Hello,

We supply craft kits to schools and want to add a small solar toy car that pupils of eight and over build themselves and then race outdoors. It should run whenever the sun is on it, with no batteries to buy or charge. We expect to sell 20,000 a year. It has to be cheap, as a class buys thirty at a time.

Pupils have a small screwdriver, a small spanner and their hands: no soldering and no wet glue. The teacher wants them to see how the motor's turning reaches the wheels, so please don't hide it. The parts should mix with our existing kits, which use M2 screws in holes 5 mm apart and plain 2 mm round shafts.

The finished car must fit a storage box of 150 x 90 x 90 mm, however its panel is set, and weigh under 120 g. The solar supply is to be 3 V and 0.3 W in full sun. With that, the car should do at least 0.4 m/s on a smooth floor and climb a 1 in 15 ramp. Nothing but the wheels may come within 5 mm of the ground, because playgrounds have grit. Pupils should be able to tip the panel at least 20 degrees either way from level, by hand, and it should stay there.

Children will also push the car along and lean on it. Allow for 50 N straight down. It must pass the toy safety standard EN 71-1.

Our maker is a small plastics moulder who works with simple moulds, without slides, and has hand presses for fitting parts together before packing.

Could you let us have a design?

Kind regards

The designer's answer:

## What 0.3 W has to do

A 120 g car weighs 1.18 N. A 1 in 15 ramp takes 0.078 N, and rolling drag at an assumed 2% takes 0.024 N, so the wheels must push with 0.10 N.

A flat 300-size solar motor gives 0.27 mN m at 2,900 rpm on 3 V and 55 mA, well inside the panel's 100 mA. On a 45 mm wheel without gearing that is 0.27 / 22.5 = 0.012 N, so the car needs a reduction. Speed sets the upper limit: 0.4 m/s is 170 rpm at the wheel, or 17 to 1. With 90% efficiency in each of two meshes, the ramp sets the lower limit at 10.5 to 1.

The other load case is a child leaning on the middle of the car with 50 N: 25 N on each side of the frame and 12.5 N on each wheel.

## Choosing a drive that pupils can see

| Choice | Option | Result |
|---|---|---|
| Drive | One spur stage | The ramp needs 9.5 to 1. A 10-tooth pinion then needs 95 teeth, 48 mm across at module 0.5: larger than the wheel |
| | Belt | A 5 mm motor pulley needs one of 47 mm, and belt tension loads a very weak motor |
| | Worm | Fits, but loses much of the power in sliding and resists being pushed along by hand |
| | **Two spur stages** | The largest gear, 31 mm across, is smaller than the wheel; the car can be pushed by hand, and each step shows |
| Frame | One moulded tub | Fewer pieces, but little to build, and its cross holes need slides |
| | **Flat sides on cross pillars** | Every hole runs in the mould's opening direction |
| Panel | Over the driven axle | More grip, but it covers the gears |
| | **Over the free axle** | Gears in view; about half the weight stays on the driven wheels |

## Two sides, 36 mm apart

Each side is a 100 mm rail with 19 holes at 5 mm pitch and an upright at each end. The axles lie 15 mm below the rail's middle and 80 mm apart. Two 32 mm brass pillars, 15 mm above the rail's middle, tie the sides together. They sink 1 mm into each upright, so they locate the sides as well as space them.

At mid-span 25 N bends a rail with 25 x 80 / 4 = 500 N mm. Through a hole the section modulus is about 60 mm³, so the stress is 8 MPa, against about 40 MPa at which ABS yields.

The axle is the harder case. The wheel's middle stands 17.1 mm outside the bearing's edge: 12.5 x 17.1 = 214 N mm, or 270 MPa in a 2 mm shaft. Cold-drawn C45 yields at about 565 MPa, so it takes that at rest. Rolling reverses the stress at each turn: fatigue has to be worked out.

## Gears from 2,900 to 189 rpm

18 teeth drive 46, and 10 drive 60, all module 0.5. The ratio is 46/18 x 60/10 = 15.3.

| At the front axle | Needed | Given |
|---|---|---|
| Speed | 170 rpm | 2,900 / 15.3 = 189 rpm, or 0.45 m/s |
| Running torque | 0.10 N x 22.5 = 2.3 mN m | 0.27 x 15.3 x 0.81 = 3.35 mN m |
| Starting torque | as above | 0.7 x 15.3 x 0.81 = 8.7 mN m |

The axle gear is 30.7 mm across its tips, which leaves 7.1 mm to the ground. The countershaft passes the motor's cup with 1.4 mm to spare. The large gear on it runs 1.2 mm from the axle gear; the two shafts can close that by 0.6 mm at most.

## Keeping the teeth in mesh

The motor's cup and the countershaft's right bearing share one gear plate. The holes for its screws are 2.05 mm in plate and cup, so the screws act as dowels. With ordinary 2.2 mm holes a 2 mm screw would let the cup shift 0.2 mm on the plate, against 0.05 mm now. The thinnest M2 thread allowed, 1.89 mm, makes that 0.16 mm.

For the second mesh, the plate sits on a round pilot of the rail, and each upright has a square tapered pilot in a matching seat. The square cannot turn, and the taper takes up the play. The first centres are 0.1 mm wide, because the nylon gear swells in damp air.

## Pushed on, not screwed on

The shafts are plain, as in the existing kits. Wheels, collars and gears have 1.95 mm bores. The shafts are held to 1.984 to 2.010 mm and the bores to 1.895 to 1.960 mm, so every fit on the axles and the countershaft is 0.024 to 0.115 mm tight. The moulder has to lap the core pins down after the first shots. The gears come ready pressed; pupils push on only collars and wheels.

## A panel that stays where it is put

The panel is a bought 55 x 55 mm epoxy unit with six cells in series. Foam tape holds it on two supports that pivot on the rear pillar's screws. A disc spring under each head presses its support on the upright with 28 N, so the panel moves by hand and no screw is slackened. Friction is an estimated 0.06 N m, or 2 N at the panel's edge. The supports' long arms meet the rails at both ends of the tilt.

The motor's two leads run over the right gear plate to a notch in the cup. Their keyed plug fits the panel's socket one way only, so the car always runs forwards. There is no switch: shade stops it.

## What each piece is made of

| Piece | Material | Process, and what it asks of the shape |
|---|---|---|
| Rails, uprights, panel supports | ABS | Moulded flat; draft, and all holes one way |
| Motor cup | ABS | Moulded; its notch opens at the mouth, so no slide |
| Gear plates | Clear acrylic | Laser-cut outline, holes drilled in a jig |
| Pinion, axle gear | Acetal | Moulded through three pin gates, to stay round |
| Cluster gear | Nylon PA6 | As above; runs dry against acetal |
| Wheels, collars | HDPE | Moulded; stretches over the shaft without cracking |
| Axles, countershaft | C45 steel, nickel plated | Wire cut to length, ends pointed |
| Tape | PE foam | Die cut |
| Motor, panel, pillars, springs, screws, nuts | | Bought |

## Building it in class

1. Motor, cup and pinion come as one unit, and the other two gears come on their shafts.
2. Pupils screw the uprights to the rails and the left gear plate to its rail. The right plate is clamped together with the motor's cup. Those two screws are 16 mm long, as a 10 mm screw would end flush with the cup's ear.
3. The pillars are screwed to the right side, the rear one through its panel support. Countershaft and front axle follow.
4. The left side slides on. The axle enters 23 mm from home, the countershaft 12.5 mm and the pillars 1 mm, so only the two pillars have to be aimed at together. The front pillar's screw and the second panel support follow. Both pivot screws stop a quarter turn short of flattening their springs.
5. The rear axle goes in. The collars are pushed on against a card that sets 0.3 mm of play, then the wheels until they are flush.
6. Tape, panel and plug come last.

The screws come out again for repairs. Collars and wheels can be pulled off, but lose some grip each time.

## Against the brief

| Target | Verdict |
|---|---|
| 150 x 90 x 90 mm at any tilt | Met: 131 x 76 x 76 mm at the worst settings |
| Under 120 g | Met by estimate: motor 22, panel 11, wheels 17, the rest 40; about 90 g |
| 3 V, 0.3 W | Met: the panel is rated 3 V and 100 mA |
| Runs whenever the sun is on it | Shown for full sun only; the weakest sun that starts it has to be measured |
| 0.4 m/s | Met by calculation: 0.45 m/s |
| 1 in 15 ramp | Torque met: 0.15 N against 0.08 N at 90 g. Grip to be tested: it takes a friction of about 0.18 |
| 5 mm above ground | Met: 7.1 mm, under the axle gear |
| 20 degrees of tilt | Met: 24 nose down, 36 nose up; the friction that holds it is to be tested |
| 50 N downwards | Met by calculation at rest, on the rails in the middle of the car; the axles' fatigue in rolling is still open. To be tested on the panel, on the motor's cup or over one axle, where that axle's stress doubles to 540 MPa. That is too near the yield: stronger wire must be specified |
| Screwdriver, spanner, hands | Not met with the tightest wheels: see the wheel fit below. To be tested with children |
| M2, 5 mm pitch, 2 mm shafts | Met in nominal size; the buyer must give the kit shafts' tolerance, for our wheels' grip |
| Drive in view | Met: open gears, clear plates |
| Moulds without slides | Met: all holes lie along the draw. The gears' pin gates need three-plate moulds; ask the moulder |
| EN 71-1 | To be tested; the open gears may need a clear guard, and the countershaft's ends, up to 4.6 mm proud of the collars, caps. The model has neither |
| Cheap | Not costed: needs quotes at 20,000 a year and the buyer's price limit |

Weak spots, all still open:

- **Side squeeze.** Only the two pillars keep the sides parallel. The frame bears an estimated 16 N of squeeze on the rails. A child's grip can exceed that, so a third pillar, 36 mm long, must be added between the rails.
- **First mesh.** If the centres open by 0.24 mm, one pair of teeth lets go before the next takes over. The play of cup, motor and countershaft alone allows 0.27 mm at worst, and the gear plates can also turn a little on their pilots, so the cup and both plates must be located more closely.
- **Wheel fit.** The tightest wheel may need nearly 100 N, which is hard for a young child. The loosest, when warm, has less than twice the grip that its tread can ask for. Before release, the smallest bore allowed in wheels and collars must rise from 1.895 mm to a limit set by push tests with children, while the largest stays at 1.960 mm to keep that grip. The model does not have this higher limit yet. The narrower band will cost the moulder more lapping and rejects, and trial shots must show that HDPE can hold it.
- **Smooth treads.** Hard HDPE slips before the motor stalls. If it slips on the ramp too, the front wheels need rubber tyres.

design.py (build123d, millimetres) builds the pieces and their assembly, and ends with product, the parts list, where each made piece names the folder of its shop programs. Its other words: bodies: what moves as one, the first standing still; joins: how the copies of a body hold; joints: a tree, each at 0 in the pose drawn; holds_by: the pair that keeps a setting, or hand, or load; stops: copies that meet at the end of a range; couples: gears, screws, belts and cables; rolls: how it runs on the floor; cables: drawn only; order: each copy with the way it comes from, and how far; show: about six seconds of the product at work; along: threaded on before the wire is fixed; yearly: how many are made in a year; spec: the ratings, loads, sizes and flows of such a product; drives: what moves each axis; tolerances: datums, sizes and fits that matter, by piece.

FILE: design.py
"""Solar toy car: a panel feeds a flat motor, which drives the front axle through two spur stages."""

from math import acos, atan2, cos, degrees, dist, pi, radians, sin, tan

from build123d import *


# ---- The kit's system of 2 mm parts
pitch = 5
shaft_d = 2
press_bore = 1.95  # 0.05 tight on a plain shaft
press_band = [-0.055, 0.01]  # the core pins are lapped down into it after the first shots, so that every bore grips
shaft_band = [-0.016, 0.01]  # it takes drawn wire to h9 with its nickel
gauge_z = 1  # where the bands are gauged: past the lead-in, within the grip
bearing_d = 2.2  # moulded: 0.2 of play on a shaft
screw_hole = 2.2  # passes M2 (ISO 273, fine)
close_hole = 2.05  # in gear plate and motor cup, where the M2 screws are the dowels too
pilot_high, pilot_taper = 0.9, 15  # tapered pilots locate the bearings on the rail, and the screws only clamp
pilot_side, pilot_corner = 6, 0.5  # an upright's pilot is square, so it cannot turn
seat_deep = 1.1  # its seat in the rail has the same taper, and no play
pilot_d = 4.45  # the rail's own pilot, for the gear plate, is round
bearing_lead = 0.5  # the funnel that catches a shaft's end
lead_in = 0.3
draft = 1
edge_r = 0.4
hole_break = 0.1

# ---- Rail
rail_length, rail_height, rail_thick = 100, 9.6, 4
rail_holes = 19
rail_hole_wide = 2.3  # at the inner face: the core pins taper
rail_corner = 1.2
stub_length, stub_root, stub_tip = 2, 2.8, 1.4  # the gate's stub, left on one end

# ---- Cross: the outline of the four uprights and of the two panel supports
cross_thick = 3
long_arm, long_root, long_tip = 21.5, 6.6, 3.8
taper_from = 11
short_arm, short_width = 7.3, 8.6
cross_corner = 0.8
arm_hole = 3 * pitch
ejector_d, ejector_deep, ejector_at = 1.8, 0.1, 19.6
pillar_seat, pillar_sunk = 3.25, 1  # in an upright: it locates the pillar's end with 0.05 of play
shelf_length, shelf_width, shelf_thick = 32, 7, 2  # on a support, for the tape

# ---- Disc spring, in a pocket under each pivot screw's head
spring_d, spring_bore, spring_thick = 5, 2.2, 0.15
spring_free, spring_high = 0.35, 0.25  # it presses with 28 N as fitted, and 33 N when flat
spring_pocket = 5.3

# ---- Pillar: a stock M2 standoff
pillar_length, pillar_d = 32, 3.2  # the rear one, under the panel, is like the front one
flutes, flute_deep = 14, 0.06
pillar_thread, pillar_pitch, pillar_tapped = 2, 0.4, 9  # M2 at both ends

# ---- Wheel, collar, shafts
wheel_d, wheel_width, rim_bore = 45, 5.5, 35
rim_round, rim_draft = 1.2, 2
spokes, spoke_inner, spoke_outer = 6, 3.3, 4.9
hub_d, hub_length, hub_round = 5, 6.4, 0.8
hub_grip = 3.6  # only the bore's middle is tight, so that a hand can press the wheel on
collar_d, collar_length, collar_round = 4.6, 3.6, 0.5
end_play = 0.3  # at each collar
axle_length = 76  # both axles are alike, and stand centred in the frame
counter_length = 50
counter_y = 1.5  # its middle: the left end stands out further

# ---- Gears
module, pressure_angle = 0.5, 20
pinion_teeth, big_teeth, axle_teeth = 18, 46, 60
small_teeth = 10
small_shift = 0.3  # plus on the small gear, minus on the axle gear
thinning = 0.03  # off each tooth
motor_play = 0.1  # on the first centres, for the nylon's swelling; the second get their room from the axle's bearings
pinion_width = 4.5
gear_face = 1.5
cluster_length = 5.5
gear_hub_d, gear_hub_length = 5, 4.5
gear_gap = 1.2  # between the two large wheels: more than the end play of both shafts
pinion_gap, cluster_gap = 0.5, 1.5  # from the cup's face

# ---- Gear plate
plate_thick = 4
plate_back, plate_front = 20.5, 19.9  # from the motor's axis
tab_back, tab_drop = 2.5, 17  # ahead of and below the motor's axis
plate_corner = 0.3
counter_bearing = 2.1  # drilled: 0.1 of play on the countershaft
pilot_hole = 4.5  # drilled: 0.05 of play on the rail's pilot

# ---- Motor cup
cup_d, cup_length, cup_round = 27.4, 18, 1
cup_floor, cup_draft = 1.5, 0.6
cup_parting = 0.6  # above the mouth's round edge
cup_bore = 24.6  # at the floor; takes a 300-size can of 24.4
ear_span, ear_r, ear_thick = 7 * pitch, 2.7, 2
notch_r, notch_deep = 2.8, 2.5
nose_hole = 6.25  # centres the motor's nose with 0.05 of play
small_screw_hole = 1.8  # passes M1.6 (ISO 273, medium)

# ---- Motor, 300 size: z = 0 is the can's front face
can_d, can_length = 24.4, 12.3
can_wall = 0.7
nose_d, nose_high = 6.2, 1.5
motor_screw_r = 8
motor_thread, motor_pitch, motor_tapped = 1.6, 0.35, 1.6  # M1.6
shaft_out = cup_floor + pinion_gap + pinion_width  # it ends flush with the pinion
tail_d, tail_high = 6, 1
anvil_hole = 2.2  # in the tail: a pin backs the shaft up while the pinion is pressed on
vent_d, vent_r, vent_angle = 1.6, 6.3, 60
slot_r, slot_width, slot_arc = 4, 0.7, 45
terminal_r, terminal_gap, terminal_d, terminal_high = 10, 2.2, 1, 0.8
bush_d, bush_length, bush_bore = 4.6, 1.6, 2.04
magnet_bore, magnet_length = 19.2, 6.4
core_z, core_d, core_length, core_hub = -4.8, 18.6, 3.4, 5
poles, pole_width, shoe_thick, shoe_arc = 3, 2.4, 1.2, 100
coil_from, coil_to, coil_build = 3.6, 7.2, 1.3
commutator_d, commutator_length = 3.2, 2.4
washer_d, washer_thick, rotor_play = 4, 0.3, 0.1
holder_bore, holder_high = 17.5, 2.6
brush_thick, brush_width, brush_set = 0.15, 1.2, 0.4

# ---- Solar panel and its tape
panel_side = 55
backing_thick = 0.8
resin_thick, resin_edge = 1.4, 2
cells, cell_length, cell_width, cell_gap, cell_thick = 6, 38, 8.2, 0.3, 0.3
fingers, finger_width, ribbon_width, grid_thick = 5, 0.15, 1.1, 0.05
tinned_length, tinned_width, tinned_thick = 4, 1.5, 0.12  # the tinned end of the next cell's ribbon
lead_d = 1
tape_width, tape_thick, tape_corner = 10, 1, 0.5  # its paper stays on between the supports
tape_out = 1  # its end stands out under the panel's right edge
tape_dent = 0.2  # the supports are pressed so far into the foam

# ---- Connector under the panel: JST PH, two poles, top entry
socket_x, socket_y, pole_pitch = 10, -5, 2
socket_length, socket_width, socket_high = 7.9, 4.5, 6.6
plug_length, plug_width, plug_high, plug_out = 5.8, 3.4, 6.9, 2
plug_grip = 0.04  # the socket is so much tighter than the plug, and holds it by friction
key_width, key_play = 2, 0.2  # the plug's rib runs in a slot of the socket, so it goes in one way only
pad_length, pad_width, pad_high = 3.5, 1.4, 0.5  # the socket's soldered tails

# ---- Screws: head diameter and height by thread (ISO 7045), nut (ISO 4032)
heads = {2: (4, 1.6), 1.6: (3.2, 1.3)}
screw_d, short_screw, long_screw, motor_screw = 2, 10, 16, 3
nut_flats, nut_high = 4, 1.6

# ---- Places: x forward, y to the left
RIGHT, LEFT = -1, 1
sides = (RIGHT, LEFT)
axle_x = 8 * pitch
axle_z = wheel_d / 2
rail_z = axle_z + arm_hole
pillar_z = rail_z + arm_hole
upright_in = pillar_length / 2 - pillar_sunk
rail_in = upright_in + cross_thick
rail_out = rail_in + rail_thick
plate_in = rail_in - plate_thick
support_y = rail_in + cross_thick / 2
support_out = rail_in + cross_thick
shelf_out = rail_in + shelf_width
wheel_y = axle_length / 2 - hub_length / 2
collar_y = rail_in + end_play + collar_length / 2
motor_x = 2.5 * pitch
ear_xs = (motor_x - ear_span / 2, motor_x + ear_span / 2)
upright_screw_xs = [end * axle_x + step * pitch for end in (1, -1) for step in (1, -1)]
cup_face = cup_length - plate_in
can_face = cup_face - cup_floor
pinion_y = cup_face + pinion_gap
cluster_y = cup_face + cluster_gap
gear_y = cluster_y + gear_face + gear_gap
panel_tilt = 1.5  # nose up, as set
backing_z = short_arm - tape_dent + tape_thick  # above the pivot
tilted = Location((-axle_x, 0, pillar_z)) * Rot(Y=-panel_tilt)
wheel_angles = {(1, RIGHT): 250, (1, LEFT): 235, (-1, RIGHT): 250, (-1, LEFT): 215}

# The countershaft lies where the two centre distances meet, under the line from motor to axle.
motor_at, axle_at = (motor_x, rail_z), (axle_x, axle_z)
first_centres = module * (pinion_teeth + big_teeth) / 2 + motor_play
second_centres = module * (small_teeth + axle_teeth) / 2
span = dist(motor_at, axle_at)
counter_angle = atan2(axle_z - rail_z, axle_x - motor_x) - acos((first_centres**2 + span**2 - second_centres**2) / (2 * first_centres * span))
counter_x, counter_z = motor_x + first_centres * cos(counter_angle), rail_z + first_centres * sin(counter_angle)
counter_at = (counter_x, counter_z)
ratio = big_teeth / pinion_teeth * axle_teeth / small_teeth

# Holes of the gear plate, from the motor's axis: x, y, diameter
plate_holes = [(-ear_span / 2, 0, close_hole), (ear_span / 2, 0, close_hole), (-motor_x, 0, pilot_hole)]
plate_bearing = (counter_x - motor_x, counter_z - rail_z)


def polar(r, angle):
    return r * cos(angle), r * sin(angle)


def across(x, y, z, way, angle=0):
    """The place of a piece whose own z lies across the car, toward the side 'way'."""
    return Location(Plane((x, y, z), x_dir=(cos(radians(angle)), 0, sin(radians(angle))), z_dir=(0, way, 0)))


def mesh_angle(centre, teeth, cluster_teeth):
    """The angle at which a gear at that centre meshes with the cluster gear."""
    toward = degrees(atan2(centre[1] - counter_z, centre[0] - counter_x))
    return toward + 180 + (180 + toward * cluster_teeth) / teeth


def gear_outline(teeth, shift=0):
    """Involute teeth with round roots; one tooth points along +x."""
    alpha = radians(pressure_angle)
    pitch_r = module * teeth / 2
    base_r = pitch_r * cos(alpha)
    tip_r = pitch_r + module * (1 + shift)
    foot_r = pitch_r - module * (1 - shift)
    root_r = foot_r - module / 4
    start_r = max(base_r, foot_r)

    def half_tooth(r):
        roll = acos(min(base_r / r, 1))
        return (pi / 2 + 2 * shift * tan(alpha) - thinning / module) / teeth + tan(alpha) - alpha - tan(roll) + roll

    radii = [start_r + (tip_r - start_r) * share for share in (0, 0.15, 0.4, 0.7, 1)]
    step = 2 * pi / teeth
    with BuildSketch() as outline:
        with BuildLine():
            for k in range(teeth):
                middle, foot = k * step, half_tooth(foot_r)
                rising, falling = ([polar(r, middle + way * half_tooth(r)) for r in radii] for way in (-1, 1))
                Spline(rising)
                ThreePointArc(rising[-1], polar(tip_r, middle), falling[-1])
                Spline(falling)
                if foot_r < base_r:
                    Line(polar(foot_r, middle - foot), rising[0])
                    Line(polar(foot_r, middle + foot), falling[0])
                ThreePointArc(polar(foot_r, middle + foot), polar(root_r, middle + step / 2), polar(foot_r, middle + step - foot))
        make_face()
    return outline.sketch


def bore(d, bottom, top, lower=0, upper=0):
    """A hole along z, with a lead-in of that size at its lower and its upper end."""
    r = d / 2
    foot = [(r + lower, bottom), (r, bottom + lower)] if lower else [(r, bottom)]
    head = [(r, top - upper), (r + upper, top)] if upper else [(r, top)]
    with BuildPart() as hole:
        with BuildSketch(Plane.XZ):
            Polygon((0, bottom), *foot, *head, (0, top), align=None)
        revolve(axis=Axis.Z)
    return hole.part


def face_edges(part):
    """The edges of a flat piece's two large faces."""
    levels = part.edges().group_by(Axis.Z)
    return levels[0] + levels[-1]


# ---------------------------------------------------------------- Frame


def rail_hole():
    """It narrows toward the rail's outer face, where its edge is broken."""
    half, r = rail_thick / 2, screw_hole / 2
    with BuildPart() as hole:
        with BuildSketch(Plane.XZ):
            Polygon((0, -half - pilot_high), (rail_hole_wide / 2, -half - pilot_high), (r, half - hole_break), (r + hole_break, half), (0, half), align=None)
        revolve(axis=Axis.Z)
    return hole.part


def make_rail():
    """Its inner face lies toward -z, with the seats for the uprights and the pilot for the gear plate."""
    half = rail_thick / 2
    with BuildPart() as rail:
        with BuildSketch():
            RectangleRounded(rail_length, rail_height, rail_corner)
        extrude(amount=half, both=True, taper=draft)
        fillet(face_edges(rail), edge_r)
        with Locations((0, 0, -half)):
            Cone(pilot_d / 2 - pilot_high * tan(radians(pilot_taper)), pilot_d / 2, pilot_high, align=(Align.CENTER, Align.CENTER, Align.MAX))
        with BuildSketch(Plane.XY.offset(-half)):
            with GridLocations(2 * axle_x, 0, 2, 1):
                RectangleRounded(pilot_side, pilot_side, pilot_corner)
        extrude(amount=seat_deep, taper=pilot_taper, mode=Mode.SUBTRACT)
        with GridLocations(pitch, 0, rail_holes, 1):
            add(rail_hole(), mode=Mode.SUBTRACT)
        with Locations(Plane.YZ.offset(rail_length / 2 - edge_r)):
            Cone(stub_root / 2, stub_tip / 2, stub_length + edge_r, align=(Align.CENTER, Align.CENTER, Align.MIN))
    return rail.part


def cross_outline():
    """The short arms lie along x, the long ones along y."""
    with BuildSketch() as outline:
        Polygon((0, 0), (short_arm, 0), (short_arm, short_width / 2), (long_root / 2, short_width / 2),
                (long_root / 2, taper_from), (long_tip / 2, long_arm), (0, long_arm), align=None)
        mirror(about=Plane.YZ)
        mirror(about=Plane.XZ)
        fillet([v for v in outline.vertices() if abs(v.X) > long_root or abs(v.Y) > arm_hole], cross_corner)
    return outline.sketch


def ejector_marks():
    """The marks of the ejector pins at the tips of the long arms, and the sinks opposite them."""
    with BuildPart() as marks:
        with Locations([(0, end * ejector_at, face * cross_thick / 2) for end in (1, -1) for face in (1, -1)]):
            Cylinder(ejector_d / 2, 2 * ejector_deep)
    return marks.part


def make_upright():
    """Its pilot points toward +z, into the rail; the pillar sits in the arm at +y, and the axle runs in the other."""
    half = cross_thick / 2
    with BuildPart() as upright:
        extrude(cross_outline(), amount=half, both=True, taper=draft)
        fillet(face_edges(upright), edge_r)
        with BuildSketch(Plane.XY.offset(half)):
            RectangleRounded(pilot_side, pilot_side, pilot_corner)
        extrude(amount=pilot_high, taper=pilot_taper)
        with GridLocations(pitch, 0, 3, 1):
            Hole(screw_hole / 2)
        with Locations((0, arm_hole)):
            Hole(screw_hole / 2)
            add(bore(pillar_seat, -half, pillar_sunk - half, lead_in), mode=Mode.SUBTRACT)
        with Locations((0, -arm_hole)):
            add(bore(bearing_d, -half, half, bearing_lead, lead_in), mode=Mode.SUBTRACT)
        add(ejector_marks(), mode=Mode.SUBTRACT)
    return upright.part


def make_panel_support():
    """A cross on its side, +x up and +z outward. Its upper short arm widens into the shelf that the panel is stuck to."""
    half = cross_thick / 2
    with BuildPart() as support:
        with BuildSketch():
            add(cross_outline())
            with Locations((short_arm / 2, 0)):
                RectangleRounded(short_arm, shelf_length, cross_corner)
        extrude(amount=half, both=True, taper=draft)
        fillet(face_edges(support), edge_r)
        with BuildSketch():
            with Locations((short_arm - shelf_thick / 2, 0)):
                RectangleRounded(shelf_thick, shelf_length, cross_corner)
        extrude(amount=shelf_width - half, taper=draft)
        with Locations((-pitch, 0), (0, arm_hole), (0, -arm_hole)):
            Hole(screw_hole / 2)
        add(bore(bearing_d, -half, half - spring_high, upper=lead_in), mode=Mode.SUBTRACT)
        add(bore(spring_pocket, half - spring_high, half), mode=Mode.SUBTRACT)
        add(ejector_marks(), mode=Mode.SUBTRACT)
    return support.part


def plate_corners():
    """The gear plate's outline, anticlockwise, from the motor's axis."""
    top = rail_height / 2
    return [(-plate_back, top), (-plate_back, -top), (tab_back, -top), (tab_back, -tab_drop), (plate_front, -tab_drop), (plate_front, top)]


def make_gear_plate():
    with BuildPart() as plate:
        with BuildSketch() as outline:
            Polygon(*plate_corners(), align=None)
            fillet(outline.vertices(), plate_corner)
            for x, y, d in plate_holes:
                with Locations((x, y)):
                    Circle(d / 2, mode=Mode.SUBTRACT)
        extrude(amount=plate_thick)
        with Locations(plate_bearing):
            add(bore(counter_bearing, 0, plate_thick, bearing_lead, bearing_lead), mode=Mode.SUBTRACT)
    return plate.part


def make_pillar():
    mean_r, step = (pillar_d - flute_deep) / 2, pi / flutes
    with BuildPart() as pillar:
        with BuildSketch():
            with BuildLine():
                for k in range(2 * flutes):
                    ThreePointArc(polar(mean_r, (k - 0.5) * step), polar(pillar_d / 2 - flute_deep * (k % 2), k * step), polar(mean_r, (k + 0.5) * step))
            make_face()
        extrude(amount=pillar_length / 2, both=True)
        with Locations([(0, 0, end * (pillar_length - pillar_tapped) / 2) for end in (1, -1)]):
            Cylinder(pillar_thread / 2, pillar_tapped, mode=Mode.SUBTRACT)
    return pillar.part


def cup_outside():
    """The motor cup before it is hollowed: its mouth and its ears lie on z = 0."""
    with BuildPart() as cup:
        with BuildSketch(Plane.XY.offset(cup_parting)) as barrel:
            Circle(cup_d / 2)
        extrude(amount=cup_length - cup_parting, taper=cup_draft)
        extrude(barrel.sketch, amount=-cup_parting)
        fillet(cup.edges().sort_by(Axis.Z)[-1], cup_round)
        fillet(cup.edges().sort_by(Axis.Z)[0], edge_r)
        with BuildSketch(Plane.XY.offset(cup_parting)) as ears:
            SlotCenterToCenter(ear_span, 2 * ear_r)
        extrude(amount=ear_thick - cup_parting, taper=draft)
        extrude(ears.sketch, amount=-cup_parting)
    return cup.part


def make_motor_cup():
    depth = cup_length - cup_floor
    mouth_r = cup_bore / 2 + depth * tan(radians(cup_draft))
    with BuildPart() as cup:
        add(cup_outside())
        with BuildSketch(Plane.XZ) as room:
            Polygon((0, 0), (mouth_r + lead_in, 0), (mouth_r, lead_in), (cup_bore / 2, depth), (0, depth), align=None)
            fillet(room.vertices().group_by(Axis.Y)[-1].sort_by(Axis.X)[-1], edge_r)
        revolve(axis=Axis.Z, mode=Mode.SUBTRACT)
        add(bore(nose_hole, depth, cup_length, lead_in), mode=Mode.SUBTRACT)
        with Locations((0, -motor_screw_r)):
            Hole(small_screw_hole / 2)
        with GridLocations(ear_span, 0, 2, 1):
            add(bore(close_hole, 0, ear_thick, lead_in), mode=Mode.SUBTRACT)
        with Locations((0, -cup_d / 2, notch_deep - notch_r)):  # the notch for the leads
            Cylinder(notch_r, cup_d / 2, rotation=(90, 0, 90), mode=Mode.SUBTRACT)
    return cup.part


# ---------------------------------------------------------------- Running gear


def make_wheel():
    outer, inner, half = wheel_d / 2, rim_bore / 2, wheel_width / 2
    lean = half * tan(radians(rim_draft))
    spoke_from, spoke_to = hub_d / 4, inner + rim_round
    with BuildPart() as wheel:
        with BuildSketch(Plane.XZ) as section:
            Polygon((inner, 0), (inner + lean, -half), (outer - lean, -half), (outer, 0), (outer - lean, half), (inner + lean, half), align=None)
            fillet([v for v in section.vertices() if abs(v.Y) > 0], rim_round)
        revolve(axis=Axis.Z)
        with BuildSketch(Plane.XZ) as section:
            hub_r, hub_end = hub_d / 2, hub_d / 2 - hub_length / 2 * tan(radians(rim_draft))
            Polygon((0, -hub_length / 2), (hub_end, -hub_length / 2), (hub_r, 0), (hub_end, hub_length / 2), (0, hub_length / 2), align=None)
            fillet([v for v in section.vertices() if abs(v.Y) > 0 and v.X > 0], hub_round)
        revolve(axis=Axis.Z)
        with PolarLocations(spoke_from, spokes):
            Cone(spoke_inner / 2, spoke_outer / 2, spoke_to - spoke_from, rotation=(0, 90, 0), align=(Align.CENTER, Align.CENTER, Align.MIN))
        Hole(press_bore / 2)
        add(bore(shaft_d, hub_grip / 2, hub_length / 2, upper=lead_in), mode=Mode.SUBTRACT)
        add(bore(shaft_d, -hub_length / 2, -hub_grip / 2, lower=lead_in), mode=Mode.SUBTRACT)
    return wheel.part


def make_collar():
    with BuildPart() as collar:
        Cylinder(collar_d / 2, collar_length)
        fillet(face_edges(collar), collar_round)
        add(bore(press_bore, -collar_length / 2, collar_length / 2, lead_in, lead_in), mode=Mode.SUBTRACT)
    return collar.part


def pointed_shaft(length):
    with BuildPart() as shaft:
        Cylinder(shaft_d / 2, length)
        chamfer(face_edges(shaft), lead_in)
    return shaft.part


def make_axle():
    return pointed_shaft(axle_length)


def make_countershaft():
    return pointed_shaft(counter_length)


def make_pinion():
    with BuildPart() as pinion:
        extrude(gear_outline(pinion_teeth), amount=pinion_width)
        add(bore(press_bore, 0, pinion_width, lead_in), mode=Mode.SUBTRACT)
    return pinion.part


def make_cluster_gear():
    with BuildPart() as gear:
        extrude(gear_outline(big_teeth), amount=gear_face)
        extrude(gear_outline(small_teeth, small_shift), amount=cluster_length)
        add(bore(press_bore, 0, cluster_length, lead_in), mode=Mode.SUBTRACT)
    return gear.part


def make_axle_gear():
    with BuildPart() as gear:
        extrude(gear_outline(axle_teeth, -small_shift), amount=gear_face)
        with BuildSketch():
            Circle(gear_hub_d / 2)
        extrude(amount=gear_hub_length, taper=draft)
        fillet(gear.faces().filter_by(Plane.XY).sort_by(Axis.Z)[1].inner_wires()[0].edges(), edge_r)
        add(bore(press_bore, 0, gear_hub_length, lead_in), mode=Mode.SUBTRACT)
    return gear.part


def tape_corners():
    """The tape's outline, anticlockwise: a strip on each shelf, and a band across the panel that joins them."""
    strip, band, end = shelf_length / 2, tape_width / 2, panel_side / 2 + tape_out
    front = [(band, -end), (band, -shelf_out), (strip, -shelf_out), (strip, -rail_in), (band, -rail_in), (band, rail_in), (strip, rail_in), (strip, shelf_out)]
    return front + [(-x, y) for x, y in reversed(front)]


def make_tape():
    with BuildPart() as tape:
        with BuildSketch() as outline:
            Polygon(*tape_corners(), align=None)
            fillet(outline.vertices(), tape_corner)
        extrude(amount=tape_thick)
    return tape.part


# ---------------------------------------------------------------- The motor's parts (one bought unit)

can_bore = can_d - 2 * can_wall
cap_inside = can_wall - can_length
front_bush_z = nose_high - can_wall - bush_length
rear_bush_z = cap_inside - tail_high
commutator_z = rear_bush_z + bush_length + rotor_play + washer_thick
brush_z = commutator_z + brush_set


def ring(outer_d, inner_d, length):
    with BuildPart() as part:
        with BuildSketch():
            Circle(outer_d / 2)
            Circle(inner_d / 2, mode=Mode.SUBTRACT)
        extrude(amount=length)
    return part.part


def make_motor_can():
    with BuildPart() as can:
        with BuildSketch(Plane.XZ) as section:
            Polygon((bearing_d / 2, nose_high), (bearing_d / 2, nose_high - can_wall), (bush_d / 2, nose_high - can_wall), (bush_d / 2, -can_wall),
                    (can_bore / 2, -can_wall), (can_bore / 2, -can_length), (can_d / 2, -can_length), (can_d / 2, 0), (nose_d / 2, 0), (nose_d / 2, nose_high), align=None)
            levels = section.vertices().group_by(Axis.Y)
            fillet([levels[k].sort_by(Axis.X)[-1] for k in (-1, -3)], can_wall)
        revolve(axis=Axis.Z)
        with BuildSketch():
            with GridLocations(0, 2 * motor_screw_r, 1, 2):
                Circle(motor_thread / 2 + can_wall)
        extrude(amount=-motor_tapped)
        with GridLocations(0, 2 * motor_screw_r, 1, 2):
            Hole(motor_thread / 2, motor_tapped)
    return can.part


def make_motor_cap():
    with BuildPart() as cap:
        with BuildSketch(Plane.XZ) as section:
            Polygon((anvil_hole / 2, rear_bush_z), (anvil_hole / 2, rear_bush_z - can_wall), (tail_d / 2, rear_bush_z - can_wall), (tail_d / 2, -can_length),
                    (can_bore / 2, -can_length), (can_bore / 2, cap_inside), (bush_d / 2, cap_inside), (bush_d / 2, rear_bush_z), align=None)
            fillet(section.vertices().group_by(Axis.Y)[0].sort_by(Axis.X)[-1], can_wall)
        revolve(axis=Axis.Z)
        with BuildSketch(Plane.XY.offset(cap_inside)):
            for middle in (0, 180):
                SlotArc(Edge.make_circle(slot_r, start_angle=middle - slot_arc / 2, end_angle=middle + slot_arc / 2), slot_width)
            with Locations(polar(vent_r, radians(vent_angle + 180))):
                Circle(vent_d / 2)
            with Locations((0, -terminal_r)):
                SlotCenterToCenter(terminal_gap, 2 * terminal_d)
        extrude(amount=-can_wall, mode=Mode.SUBTRACT)
    return cap.part


def make_brush_holder():
    with BuildPart() as holder:
        with Locations((0, 0, cap_inside)):
            add(ring(can_bore, holder_bore, holder_high))
        with BuildSketch(Plane.XY.offset(cap_inside)):
            with Locations((0, -terminal_r)):
                SlotCenterToCenter(terminal_gap, 2 * terminal_d)
        extrude(amount=-can_wall)
        for way in (1, -1):
            add(brush_shape(way), mode=Mode.SUBTRACT)
    return holder.part


def brush_shape(way):
    """A terminal through the end cap, and its leaf, which lies on the commutator."""
    with BuildPart() as brush:
        with BuildSketch(Plane.XY.offset(brush_z + brush_width)):
            with Locations((way * terminal_gap / 2, -terminal_r)):
                Circle(terminal_d / 2)
        extrude(amount=-(brush_z + brush_width + can_length + terminal_high))
        with BuildSketch(Plane.XY.offset(brush_z)):
            root, tip = way * terminal_gap / 2, way * commutator_d / 2
            leaf = [(root, -terminal_r), (tip, -commutator_d), (tip, commutator_d / 2)]
            Polygon(*(leaf + [(x + way * brush_thick, y) for x, y in reversed(leaf)])[::-way], align=None)
        extrude(amount=brush_width)
    return brush.part


def make_plus_brush():
    return brush_shape(1)


def make_minus_brush():
    return brush_shape(-1)


def make_motor_magnet():
    return ring(can_bore, magnet_bore, magnet_length)


def make_motor_bush():
    return ring(bush_d, bush_bore, bush_length)


def make_thrust_washer():
    return ring(washer_d, shaft_d, washer_thick)


def make_commutator():
    with BuildPart() as commutator:
        add(ring(commutator_d, shaft_d, commutator_length))
        with PolarLocations(commutator_d / 2, poles, start_angle=90):  # the gaps between its three bars
            Box(2 * brush_thick, brush_thick, 2 * commutator_length, mode=Mode.SUBTRACT)
    return commutator.part


def make_motor_shaft():
    with BuildPart() as shaft:
        with Locations((0, 0, shaft_out)):
            Cylinder(shaft_d / 2, shaft_out - rear_bush_z - rotor_play, align=(Align.CENTER, Align.CENTER, Align.MAX))
        chamfer(face_edges(shaft), lead_in)
    return shaft.part


def make_armature():
    with BuildPart() as core:
        with BuildSketch():
            Circle(core_d / 2)
            Circle(core_d / 2 - shoe_thick, mode=Mode.SUBTRACT)
            with PolarLocations(core_d / 2, poles, start_angle=180 / poles):
                Rectangle(4 * shoe_thick, core_d * sin(radians(360 / poles - shoe_arc) / 2), mode=Mode.SUBTRACT)
            with PolarLocations((core_d - shoe_thick) / 4, poles):
                Rectangle((core_d - shoe_thick) / 2, pole_width)
            Circle(core_hub / 2)
            Circle(shaft_d / 2, mode=Mode.SUBTRACT)
        extrude(amount=core_length / 2, both=True)
    return core.part


def make_winding():
    with BuildPart() as coil:
        with BuildSketch(Plane.YZ.offset(coil_from)):
            RectangleRounded(pole_width + 2 * coil_build, core_length + 2 * coil_build, coil_build)
            Rectangle(pole_width, core_length, mode=Mode.SUBTRACT)
        extrude(amount=coil_to - coil_from)
    return coil.part


# ---------------------------------------------------------------- The solar panel's parts (one bought unit)

cell_places = GridLocations(0, cell_width + cell_gap, 1, cells).local_locations


def make_panel_backing():
    with BuildPart() as backing:
        with BuildSketch():
            Rectangle(panel_side, panel_side)
        extrude(amount=backing_thick)
    return backing.part


def make_solder_pad():
    with BuildPart() as pad:
        with BuildSketch():
            Rectangle(pad_length, pad_width)
        extrude(amount=-pad_high)
    return pad.part


def make_panel_socket():
    """It hangs from z = 0; its two pins are left out"""
    floor = socket_high + plug_out - plug_high
    with BuildPart() as socket:
        with BuildSketch():
            Rectangle(socket_width, socket_length)
        extrude(amount=-socket_high)
        with BuildSketch(Plane.XY.offset(-floor)):
            Rectangle(plug_width - plug_grip, plug_length - plug_grip)
            Rectangle(socket_width, key_width + key_play, align=(Align.MIN, Align.CENTER))
        extrude(amount=-socket_high, mode=Mode.SUBTRACT)
    return socket.part


def make_lead_plug():
    """The motor's leads enter its face on z = 0; their crimped contacts are left out"""
    with BuildPart() as plug:
        with BuildSketch():
            Rectangle(plug_width, plug_length)
        extrude(amount=plug_high)
        chamfer(plug.edges().group_by(Axis.Z)[-1], lead_in)
        with BuildSketch():
            Rectangle(socket_width / 2, key_width, align=(Align.MIN, Align.CENTER))
        extrude(amount=plug_high - lead_in)
        with BuildSketch():  # the rim that fingers pull it by
            Rectangle(socket_width, socket_length)
        extrude(amount=plug_out / 2)
    return plug.part


def make_solar_cell():
    with BuildPart() as cell:
        with BuildSketch():
            Rectangle(cell_length, cell_width)
        extrude(amount=cell_thick)
    return cell.part


def make_cell_grid():
    """A cell's front contact: fine fingers, and the ribbon that leads on to the next cell."""
    with BuildPart() as grid:
        with BuildSketch():
            with GridLocations(0, cell_width / fingers, 1, fingers):
                Rectangle(cell_length, finger_width)
            with Locations(((cell_length - ribbon_width) / 2, 0)):
                Rectangle(ribbon_width, cell_width)
        extrude(amount=grid_thick)
        with BuildSketch():
            with Locations((cell_length / 2 - ribbon_width + tinned_width / 2, (cell_width - tinned_length) / 2)):
                Rectangle(tinned_width, tinned_length)
        extrude(amount=tinned_thick)
    return grid.part


def make_panel_resin():
    """Poured round the cells, on the black backing; it runs out round to each edge."""
    half = panel_side / 2
    with BuildPart() as resin:
        for plane, mode in ((Plane.XZ, Mode.ADD), (Plane.YZ, Mode.INTERSECT)):
            with BuildSketch(plane):
                with BuildLine():
                    Polyline((0, resin_thick), (half - resin_edge, resin_thick))
                    TangentArc((half - resin_edge, resin_thick), (half, 0), tangent=(1, 0))
                    Line((half, 0), (0, 0))
                    mirror(about=Plane.YZ)
                make_face()
            extrude(amount=panel_side, both=True, mode=mode)
        with BuildSketch(Plane.XY.offset(resin_thick)):  # the cells lie flush, without their thin clear skin
            with Locations(cell_places):
                Rectangle(cell_length, cell_width)
        extrude(amount=-cell_thick, mode=Mode.SUBTRACT)
    return resin.part


# ---------------------------------------------------------------- Screws and nuts


def pan_screw(d, length):
    head_d, head_high = heads[d]
    with BuildPart() as screw:
        with BuildSketch(Plane.XZ):
            with BuildLine():
                Polyline((0.3 * head_d, head_high), (0, head_high), (0, -length), (0.38 * d, -length), (d / 2, 0.12 * d - length), (d / 2, 0), (head_d / 2, 0), (head_d / 2, 0.4 * head_high))
                TangentArc((head_d / 2, 0.4 * head_high), (0.3 * head_d, head_high), tangent=(0, 1))
            make_face()
        revolve(axis=Axis.Z)
        for plane in (Plane.XZ, Plane.YZ):  # the cross recess
            with BuildSketch(plane):
                Polygon((-0.2 * d, 0.3 * head_high), (0.2 * d, 0.3 * head_high), (0.55 * d, head_high), (-0.55 * d, head_high), align=None)
            extrude(amount=d / 8, both=True, mode=Mode.SUBTRACT)
    return screw.part


def make_black_screw():
    return pan_screw(screw_d, short_screw)


def make_bright_screw():
    return pan_screw(screw_d, long_screw)


def make_motor_screw():
    return pan_screw(motor_thread, motor_screw)


def make_disc_spring():
    """As fitted: its rim lies on z = 0, and its inner edge under the screw's head."""
    with BuildPart() as spring:
        with BuildSketch(Plane.XZ):
            Polygon((spring_bore / 2, spring_high - spring_thick), (spring_d / 2, 0), (spring_d / 2, spring_thick), (spring_bore / 2, spring_high), align=None)
        revolve(axis=Axis.Z)
    return spring.part


def make_nut():
    with BuildPart() as nut:
        with BuildSketch(Plane.XZ) as section:
            Polygon((screw_d / 2, 0), (0.6 * nut_flats, 0), (0.6 * nut_flats, nut_high), (screw_d / 2, nut_high), align=None)
            chamfer(section.vertices().group_by(Axis.X)[-1], 0.1 * nut_flats)
        revolve(axis=Axis.Z)
        with BuildSketch():
            RegularPolygon(nut_flats / 2, 6, major_radius=False)
        extrude(amount=nut_high, mode=Mode.INTERSECT)
    return nut.part


if __name__ == "__main__":
    rail, upright, support, gear_plate, pillar = make_rail(), make_upright(), make_panel_support(), make_gear_plate(), make_pillar()
    wheel, collar, axle, nut, disc_spring = make_wheel(), make_collar(), make_axle(), make_nut(), make_disc_spring()
    black_screw, bright_screw = make_black_screw(), make_bright_screw()
    bush, washer, winding = make_motor_bush(), make_thrust_washer(), make_winding()
    cell, grid, pad = make_solar_cell(), make_cell_grid(), make_solder_pad()
    motor = across(motor_x, can_face, rail_z, LEFT)
    panel = tilted * Pos(Z=backing_z)
    shafts = (axle_at, (-axle_x, axle_z), counter_at)

    assembly = Compound(children=[
        *[across(0, side * (rail_in + rail_thick / 2), rail_z, side, 90 - side * 90) * rail for side in sides],  # Rail
        *[across(end * axle_x, side * (upright_in + cross_thick / 2), rail_z, side, 90 + side * 90) * upright for end in (1, -1) for side in sides],  # Upright
        *[across(-axle_x, side * support_y, pillar_z, side, 90 + panel_tilt) * support for side in sides],  # Panel support
        *[across(motor_x, y, rail_z, RIGHT) * gear_plate for y in (-plate_in, rail_in)],  # Gear plate
        *[across(end * axle_x, 0, pillar_z, LEFT) * pillar for end in (1, -1)],  # Pillar
        across(motor_x, -plate_in, rail_z, LEFT) * make_motor_cup(),  # Motor cup-1
        motor * make_motor_can(),  # Motor can-1
        motor * make_motor_cap(),  # Motor cap-1
        motor * make_brush_holder(),  # Brush holder-1
        motor * make_plus_brush(),  # Plus brush-1
        motor * make_minus_brush(),  # Minus brush-1
        motor * Pos(Z=core_z - magnet_length / 2) * make_motor_magnet(),  # Motor magnet-1
        *[motor * Pos(Z=z) * bush for z in (front_bush_z, rear_bush_z)],  # Motor bush
        motor * make_motor_shaft(),  # Motor shaft-1
        motor * Pos(Z=core_z) * make_armature(),  # Armature-1
        *[motor * Pos(Z=core_z) * Rot(Z=k * 360 / poles) * winding for k in range(poles)],  # Winding
        motor * Pos(Z=commutator_z) * make_commutator(),  # Commutator-1
        *[motor * Pos(Z=z - washer_thick) * washer for z in (front_bush_z - rotor_play, commutator_z)],  # Thrust washer
        across(motor_x, pinion_y, rail_z, LEFT, mesh_angle(motor_at, pinion_teeth, big_teeth)) * make_pinion(),  # Pinion-1
        across(counter_x, counter_y, counter_z, LEFT) * make_countershaft(),  # Countershaft-1
        across(counter_x, cluster_y, counter_z, LEFT) * make_cluster_gear(),  # Cluster gear-1
        across(axle_x, 0, axle_z, LEFT) * axle,  # Drive axle-1
        across(axle_x, gear_y, axle_z, LEFT, mesh_angle(axle_at, axle_teeth, small_teeth)) * make_axle_gear(),  # Axle gear-1
        across(-axle_x, 0, axle_z, LEFT) * axle,  # Free axle-1
        *[across(x, side * collar_y, z, side) * collar for x, z in shafts for side in sides],  # Collar
        *[across(end * axle_x, side * wheel_y, axle_z, side, angle) * wheel for (end, side), angle in wheel_angles.items()],  # Wheel
        panel * Pos(Z=-tape_thick) * make_tape(),  # Tape-1
        panel * make_panel_backing(),  # Panel backing-1
        *[panel * Pos(socket_x + (socket_width + pad_length) / 2, socket_y + side * pole_pitch / 2) * pad for side in sides],  # Solder pad
        panel * Pos(socket_x, socket_y) * make_panel_socket(),  # Panel socket-1
        panel * Pos(socket_x, socket_y, -socket_high - plug_out) * make_lead_plug(),  # Lead plug-1
        *[panel * Pos(Z=backing_thick + resin_thick - cell_thick) * place * cell for place in cell_places],  # Solar cell
        *[panel * Pos(Z=backing_thick + resin_thick) * place * grid for place in cell_places],  # Cell grid
        panel * Pos(Z=backing_thick) * make_panel_resin(),  # Panel resin-1
        *[across(x, side * rail_out, rail_z, side) * black_screw for side in sides for x in upright_screw_xs],  # Black screw
        *[across(x, rail_out, rail_z, LEFT) * black_screw for x in ear_xs],  # Black screw
        *[across(axle_x, side * rail_in, pillar_z, side) * black_screw for side in sides],  # Black screw
        *[across(-axle_x, side * support_out, pillar_z, side) * black_screw for side in sides],  # Pivot screw
        *[across(-axle_x, side * (support_out - spring_high), pillar_z, side) * disc_spring for side in sides],  # Disc spring
        *[across(x, side * upright_in, rail_z, -side, 90) * nut for side in sides for x in upright_screw_xs],  # Black nut
        *[across(x, plate_in, rail_z, RIGHT, 90) * nut for x in ear_xs],  # Black nut
        *[across(x, -rail_out, rail_z, RIGHT) * bright_screw for x in ear_xs],  # Bright screw
        *[across(x, ear_thick - plate_in, rail_z, LEFT, 90) * nut for x in ear_xs],  # Bright nut
        across(motor_x, cup_face, rail_z + motor_screw_r, LEFT) * make_motor_screw(),  # Motor screw-1
    ])


def copies(name, *numbers):
    return [f"{name}-{n}" for n in numbers]


def made(folder, material, finish):
    return {"folder": folder, "material": material, "finish": finish}


def motor_part(material, finish, grams):
    return {"bought": "solar DC motor 300, 24.4 x 12.3, 2 mm shaft, with 65 mm leads, 1.5 to 4.5 V, 3 V 55 mA", "material": material, "finish": finish, "grams": grams}


def panel_part(material, finish, grams):
    return {"bought": "epoxy solar panel 55 x 55 with JST PH 2-pole socket, 3 V 100 mA 0.3 W", "material": material, "finish": finish, "grams": grams}


def held_to(d, band):
    """The band of the bore or shaft on a piece's own axis."""
    return {"features": [{"at": [d / 2, 0, gauge_z], "size": band}]}


def side_steps(side):
    """The steps that screw two uprights to one rail."""
    k, first = (1, 1) if side == RIGHT else (2, 5)
    screws = range(first, first + 4)
    return [
        {"put": copies("Rail", k)},
        {"put": copies("Upright", k, k + 2), "from": [0, -side, 0], "travel": 10},
        {"put": copies("Black screw", *screws), "from": [0, side, 0], "travel": 15},
        {"put": copies("Black nut", *screws), "from": [0, -side, 0], "travel": 6},
    ]


green, white = "#62cf3c plastic", "#ecece4 plastic"
stator = ["Motor can-1", "Motor cap-1", "Brush holder-1", "Plus brush-1", "Minus brush-1", "Motor magnet-1", *copies("Motor bush", 1, 2)]
rotor = ["Motor shaft-1", "Armature-1", *copies("Winding", 1, 2, 3), "Commutator-1", *copies("Thrust washer", 1, 2)]
solar_cells, cell_grids = copies("Solar cell", *range(1, cells + 1)), copies("Cell grid", *range(1, cells + 1))
solar_panel = ["Panel backing-1", "Panel resin-1", *copies("Solder pad", 1, 2), "Panel socket-1", *solar_cells, *cell_grids]
from_left, from_right, from_above = [0, 1, 0], [0, -1, 0], [0, 0, 1]
under_panel = [sin(radians(panel_tilt)), 0, -cos(radians(panel_tilt))]
nose_down, nose_up = 25.2, -34.2  # a support's long arm meets the rail
mesh_efficiency = 0.9
hand_force = 50  # N: a child pushes the car along and leans on it
motor_rated, motor_start, motor_rpm = 0.00027, 0.0007, 2900  # N m at 55 mA and at the panel's 110 mA; rpm at 3 V and 55 mA
axle_rated, axle_peak = (round(torque * ratio * mesh_efficiency**2, 4) for torque in (motor_rated, motor_start))
axle_speed = round(motor_rpm * 360 / 60 / ratio)  # degrees a second: 0.45 m/s at rated load, some 0.6 on a smooth floor in full sun
plug_at = {side: list((tilted * Pos(socket_x, socket_y + side * pole_pitch / 2, backing_z - socket_high - plug_out)).position) for side in sides}
terminal_y, terminal_z = can_face - can_length - terminal_high, rail_z + terminal_r

product = {
    "name": "Solar toy car",
    "yearly": 20000,
    "pieces": {
        "Rail": made("rail", "ABS", green),
        "Upright": made("upright", "ABS", green),
        "Panel support": made("panel_support", "ABS", green),
        "Gear plate": made("gear_plate", "acrylic", "clear"),
        "Motor cup": made("motor_cup", "ABS", "#f0d21e plastic"),
        "Pinion": made("pinion", "acetal (POM)", white),
        "Cluster gear": made("cluster_gear", "PA6", white),
        "Axle gear": made("axle_gear", "acetal (POM)", white),
        "Countershaft": made("countershaft", "steel C45", "nickel"),
        "Drive axle": made("axle", "steel C45", "nickel"),
        "Free axle": made("axle", "steel C45", "nickel"),
        "Collar": made("collar", "HDPE", "#ee7a24 plastic"),
        "Wheel": made("wheel", "HDPE", white),
        "Tape": made("tape", "foam", "black foam"),  # PE foam with adhesive on both faces
        "Pillar": {"bought": "round fluted brass standoff M2 x 32, female at both ends", "material": "brass", "finish": "brass", "grams": 1.6, "threads": [
            {"male": False, "d": pillar_thread, "pitch": pillar_pitch, "from": [0, 0, end * pillar_length / 2], "to": [0, 0, end * (pillar_length / 2 - pillar_tapped)]}
            for end in (1, -1)]},
        "Motor can": motor_part("steel", "zinc steel", 8) | {"threads": [
            {"male": False, "d": motor_thread, "pitch": motor_pitch, "from": [0, way * motor_screw_r, 0], "to": [0, way * motor_screw_r, -motor_tapped]} for way in (1, -1)]},
        "Motor cap": motor_part("steel", "zinc steel", 2.5),
        "Brush holder": motor_part("PA6", "black plastic", 0.6),
        "Plus brush": motor_part("phosphor bronze", "bronze", 0.05),
        "Minus brush": motor_part("phosphor bronze", "bronze", 0.05),
        "Motor magnet": motor_part("ferrite", "dark grey plastic", 4.2),  # bare ferrite
        "Motor bush": motor_part("sintered bronze", "bronze", 0.15),
        "Motor shaft": motor_part("steel", "steel", 0.45),
        "Armature": motor_part("steel", "steel", 3.5),
        "Winding": motor_part("copper", "copper", 0.65),
        "Commutator": motor_part("copper", "copper", 0.1),
        "Thrust washer": motor_part("PA6", white, 0.01),
        "Panel backing": panel_part("FR4", "#17171a plastic", 5.5),
        "Solder pad": panel_part("copper", "tin", 0.02),
        "Solar cell": panel_part("silicon", "#3f5488 plastic", 0.22),  # the blue of its coating
        "Cell grid": panel_part("silver", "silver", 0.015),
        "Panel resin": panel_part("epoxy", "#1d1d22 plastic", 4),  # clear, but black with the backing under it
        "Panel socket": panel_part("PA6", white, 0.2),
        "Lead plug": {"bought": "JST PHR-2 keyed plug with crimp contacts, 2 A", "material": "PA6", "finish": white, "grams": 0.15},  # it comes on the motor's leads
        "Disc spring": {"bought": f"disc spring {spring_d} x {spring_bore} x {spring_thick}, free height {spring_free}, 28 N at {spring_high}",
                        "material": "spring steel", "finish": "blackened steel", "grams": 0.02},  # captive on its pivot screw
        "Black screw": {"bought": "ISO7045 M2x10", "finish": "blackened steel"},
        "Black nut": {"bought": "ISO4032 M2", "finish": "blackened steel"},
        "Bright screw": {"bought": "ISO7045 M2x16", "finish": "nickel"},
        "Bright nut": {"bought": "ISO4032 M2", "finish": "nickel"},
        # A nylon patch locks the screws that turn or shake: a liquid locker would crack ABS
        "Pivot screw": {"bought": "ISO7045 M2x10 with nylon patch thread lock", "finish": "blackened steel"},
        "Motor screw": {"bought": "ISO7045 M1.6x3 with nylon patch thread lock", "finish": "nickel"},
    },
    "tolerances": {
        **{piece: held_to(press_bore, press_band) for piece in ("Wheel", "Collar", "Pinion", "Cluster gear", "Axle gear")},
        **{piece: held_to(shaft_d, shaft_band) for piece in ("Countershaft", "Drive axle", "Free axle")},
    },
    "bodies": {
        "frame": copies("Rail", 1, 2),
        "front axle": ["Drive axle-1", "Axle gear-1", *copies("Collar", 1, 2), *copies("Wheel", 1, 2)],
        "rear axle": ["Free axle-1", *copies("Collar", 3, 4), *copies("Wheel", 3, 4)],
        "countershaft": ["Countershaft-1", "Cluster gear-1", *copies("Collar", 5, 6)],
        "rotor": [*rotor, "Pinion-1"],
        "panel": [*copies("Panel support", 1, 2), "Tape-1", *solar_panel, "Lead plug-1"],
    },
    "joins": [
        ["Pinion-1", "Motor shaft-1", "press"],
        *[[copy, "Countershaft-1", "press"] for copy in ["Cluster gear-1", *copies("Collar", 5, 6)]],
        *[[copy, "Drive axle-1", "press"] for copy in ["Axle gear-1", *copies("Collar", 1, 2), *copies("Wheel", 1, 2)]],
        *[[copy, "Free axle-1", "press"] for copy in [*copies("Collar", 3, 4), *copies("Wheel", 3, 4)]],
        *[["Tape-1", copy, "glue"] for copy in ["Panel backing-1", *copies("Panel support", 1, 2)]],  # the foam is sticky on both sides
        ["Lead plug-1", "Panel socket-1", "press"],
        *[["Panel resin-1", copy, "glue"] for copy in ["Panel backing-1", *solar_cells]],  # potted, as the panel is bought
        *[[pad, "Panel backing-1", "solder"] for pad in copies("Solder pad", 1, 2)],
        # The fingers are fired on and only the ribbon is soldered; its run to the next cell and the pads is left out
        *[[cell_grid, solar_cell, "solder"] for cell_grid, solar_cell in zip(cell_grids, solar_cells)],
    ],
    "joints": [
        {"name": "front axle", "type": "hinge", "on": "frame", "moves": "front axle", "at": [axle_x, 0, axle_z], "axis": from_left},
        {"name": "rear axle", "type": "hinge", "on": "frame", "moves": "rear axle", "at": [-axle_x, 0, axle_z], "axis": from_left},
        {"name": "countershaft", "type": "hinge", "on": "frame", "moves": "countershaft", "at": [counter_x, 0, counter_z], "axis": from_left},
        {"name": "motor", "type": "hinge", "on": "frame", "moves": "rotor", "at": [motor_x, can_face, rail_z], "axis": from_left},
        # Each pivot screw is set once, a quarter turn short of flattening its spring. Friction then holds the panel with 0.06 N m, or 2 N on its edge.
        {"name": "panel tilt", "type": "hinge", "on": "frame", "moves": "panel", "at": [-axle_x, 0, pillar_z], "axis": from_left,
         "range": [nose_up, nose_down], "holds_by": ["Panel support-1", "Upright-3"]},
    ],
    "stops": [{"joint": "panel tilt", "at": angle, "between": ["Panel support-1", "Rail-1"]} for angle in (nose_up, nose_down)],
    "couples": [  # named from the axle back, although it is the motor that drives
        {"follows": "countershaft", "drive": "front axle", "ratio": -axle_teeth / small_teeth, "between": ["Cluster gear-1", "Axle gear-1"]},
        {"follows": "motor", "drive": "countershaft", "ratio": -big_teeth / pinion_teeth, "between": ["Pinion-1", "Cluster gear-1"]},
    ],
    "drives": [{"joint": "front axle", "by": ["Motor can-1", "Motor shaft-1"], "rated": axle_rated, "peak": axle_peak, "speed": axle_speed, "brake": False}],
    "rolls": {"along": [1, 0, 0], "driven_by": "front axle",
              "wheels": [["front axle", "Wheel-1"], ["front axle", "Wheel-2"], ["rear axle", "Wheel-3"], ["rear axle", "Wheel-4"]]},
    # One supply rail: the panel's six cells in series give 3 V and 100 mA, and 110 mA into a stalled motor.
    # One load: the motor, 55 mA running, on its own two 28 AWG leads (red plus, black minus), whose keyed 2 A plug goes into the panel's socket.
    # There is no driver, brake, encoder, sensor, switch or stop button: shade stops the car.
    "cables": [
        {"d": lead_d, "finish": "red plastic", "through": [
            ["panel", plug_at[RIGHT], [0, 0, -1]],
            ["frame", [-27.5, -11.5, 47], [1, -2, -0.4]],
            ["frame", [-20.5, -17.3, 46.8], [3, -1.6, 0]],
            ["frame", [-6, -20.7, 47.4], [1, 0, 0.1]],
            ["frame", [8, -17.5, 49.5], [4, 2.5, 0.5]],
            ["frame", [motor_x + terminal_gap / 2, terminal_y, terminal_z], [0, 2, -1]]]},
        {"d": lead_d, "finish": "black plastic", "through": [
            ["panel", plug_at[LEFT], [0, 0, -1]],
            ["frame", [-28.3, -5, 43], [1, -0.5, -2]],
            ["frame", [-19, -8.3, 38.7], [4, -2, 0]],
            ["frame", [-9.5, -12.8, 42.4], [4, -1.8, 1.7]],
            ["frame", [3.5, -16.5, 47], [4, 0.3, 1.4]],
            ["frame", [motor_x - terminal_gap / 2, terminal_y, terminal_z], [0, 2, -1]]]},
    ],
    "order": [
        # The maker presses the three gears on before the kit is packed. A flat ram stops on the motor shaft's end, and a pin under its other end takes the force.
        {"group": "motor", "steps": [
            {"put": ["Motor cup-1"]},
            {"put": stator + rotor, "from": from_right, "travel": 30},
            {"put": ["Pinion-1"], "from": from_left, "travel": 8},
            {"put": ["Motor screw-1"], "from": from_left, "travel": 6}]},
        # The other two shafts are pushed through their gears to a depth stop in the press.
        {"group": "countershaft", "steps": [{"put": ["Countershaft-1"]}, {"put": ["Cluster gear-1"], "from": from_left, "travel": 30}]},
        {"group": "drive axle", "steps": [{"put": ["Drive axle-1"]}, {"put": ["Axle gear-1"], "from": from_left, "travel": 40}]},
        *[{"group": f"pivot {k}", "steps": [{"put": [f"Pivot screw-{k}"]}, {"put": [f"Disc spring-{k}"], "from": [0, -side, 0], "travel": 12}]}
          for k, side in enumerate(sides, 1)],
        {"group": "left side", "steps": [
            *side_steps(LEFT),
            {"put": ["Gear plate-2"], "from": from_right, "travel": 10},
            {"put": copies("Black screw", 9, 10), "from": from_left, "travel": 15},
            {"put": copies("Black nut", 9, 10), "from": from_right, "travel": 6}]},
        *side_steps(RIGHT),
        {"put": ["Gear plate-1"], "from": from_left, "travel": 10},
        {"put": copies("Bright screw", 1, 2), "from": from_right, "travel": 20},
        {"put": ["@motor"], "from": from_left, "travel": 15},
        {"put": copies("Bright nut", 1, 2), "from": from_left, "travel": 25},
        {"put": copies("Pillar", 1, 2), "from": from_left, "travel": 10},
        {"put": ["Black screw-11"], "from": from_right, "travel": 15},
        {"put": ["Panel support-1"], "from": from_right, "travel": 10},
        {"put": ["@pivot 1"], "from": from_right, "travel": 15},
        {"put": ["@countershaft"], "from": from_left, "travel": 45},
        {"put": ["@drive axle"], "from": from_left, "travel": 70},
        # The left side takes one thing at a time: the axle enters its funnel 23 from home, the countershaft 12.5, the pillars 1.
        {"put": ["@left side"], "from": from_left, "travel": 35},
        {"put": ["Black screw-12"], "from": from_left, "travel": 15},
        {"put": ["Panel support-2"], "from": from_left, "travel": 10},
        {"put": ["@pivot 2"], "from": from_left, "travel": 15},
        {"put": ["Free axle-1"], "from": from_left, "travel": 70},
        # A slotted card as thick as the end play lies under each collar while it is pushed on.
        {"put": copies("Collar", 1, 3, 5), "from": from_right, "travel": 25},
        {"put": copies("Collar", 2, 4, 6), "from": from_left, "travel": 25},
        # The wheels are pressed against a flat face until the axle's end meets it.
        {"put": copies("Wheel", 1, 3), "from": from_right, "travel": 12},
        {"put": copies("Wheel", 2, 4), "from": from_left, "travel": 12},
        {"put": ["Tape-1"], "from": from_above, "travel": 10},
        {"put": solar_panel, "from": from_above, "travel": 15},
        {"put": ["Lead plug-1"], "from": under_panel, "travel": 8},
    ],
    "show": [
        {"move": {"panel tilt": -20}, "seconds": 1},
        {"move": {"panel tilt": 15}, "seconds": 1.2},
        {"move": {"front axle": 1080}, "seconds": 3.8, "steady": True},
    ],
    "spec": {"size": [130, axle_length, 63], "volts": 3, "watts": 0.3,
             "loads": [{"joint": "front axle", "newton_metres": axle_peak},
                       *[{"on": f"Rail-{k}", "newtons": hand_force / 2, "way": [0, 0, -1], "at": [0, side * (rail_in + rail_thick / 2), rail_z + rail_height / 2]}
                         for k, side in enumerate(sides, 1)]],
             "grams": 90},
}
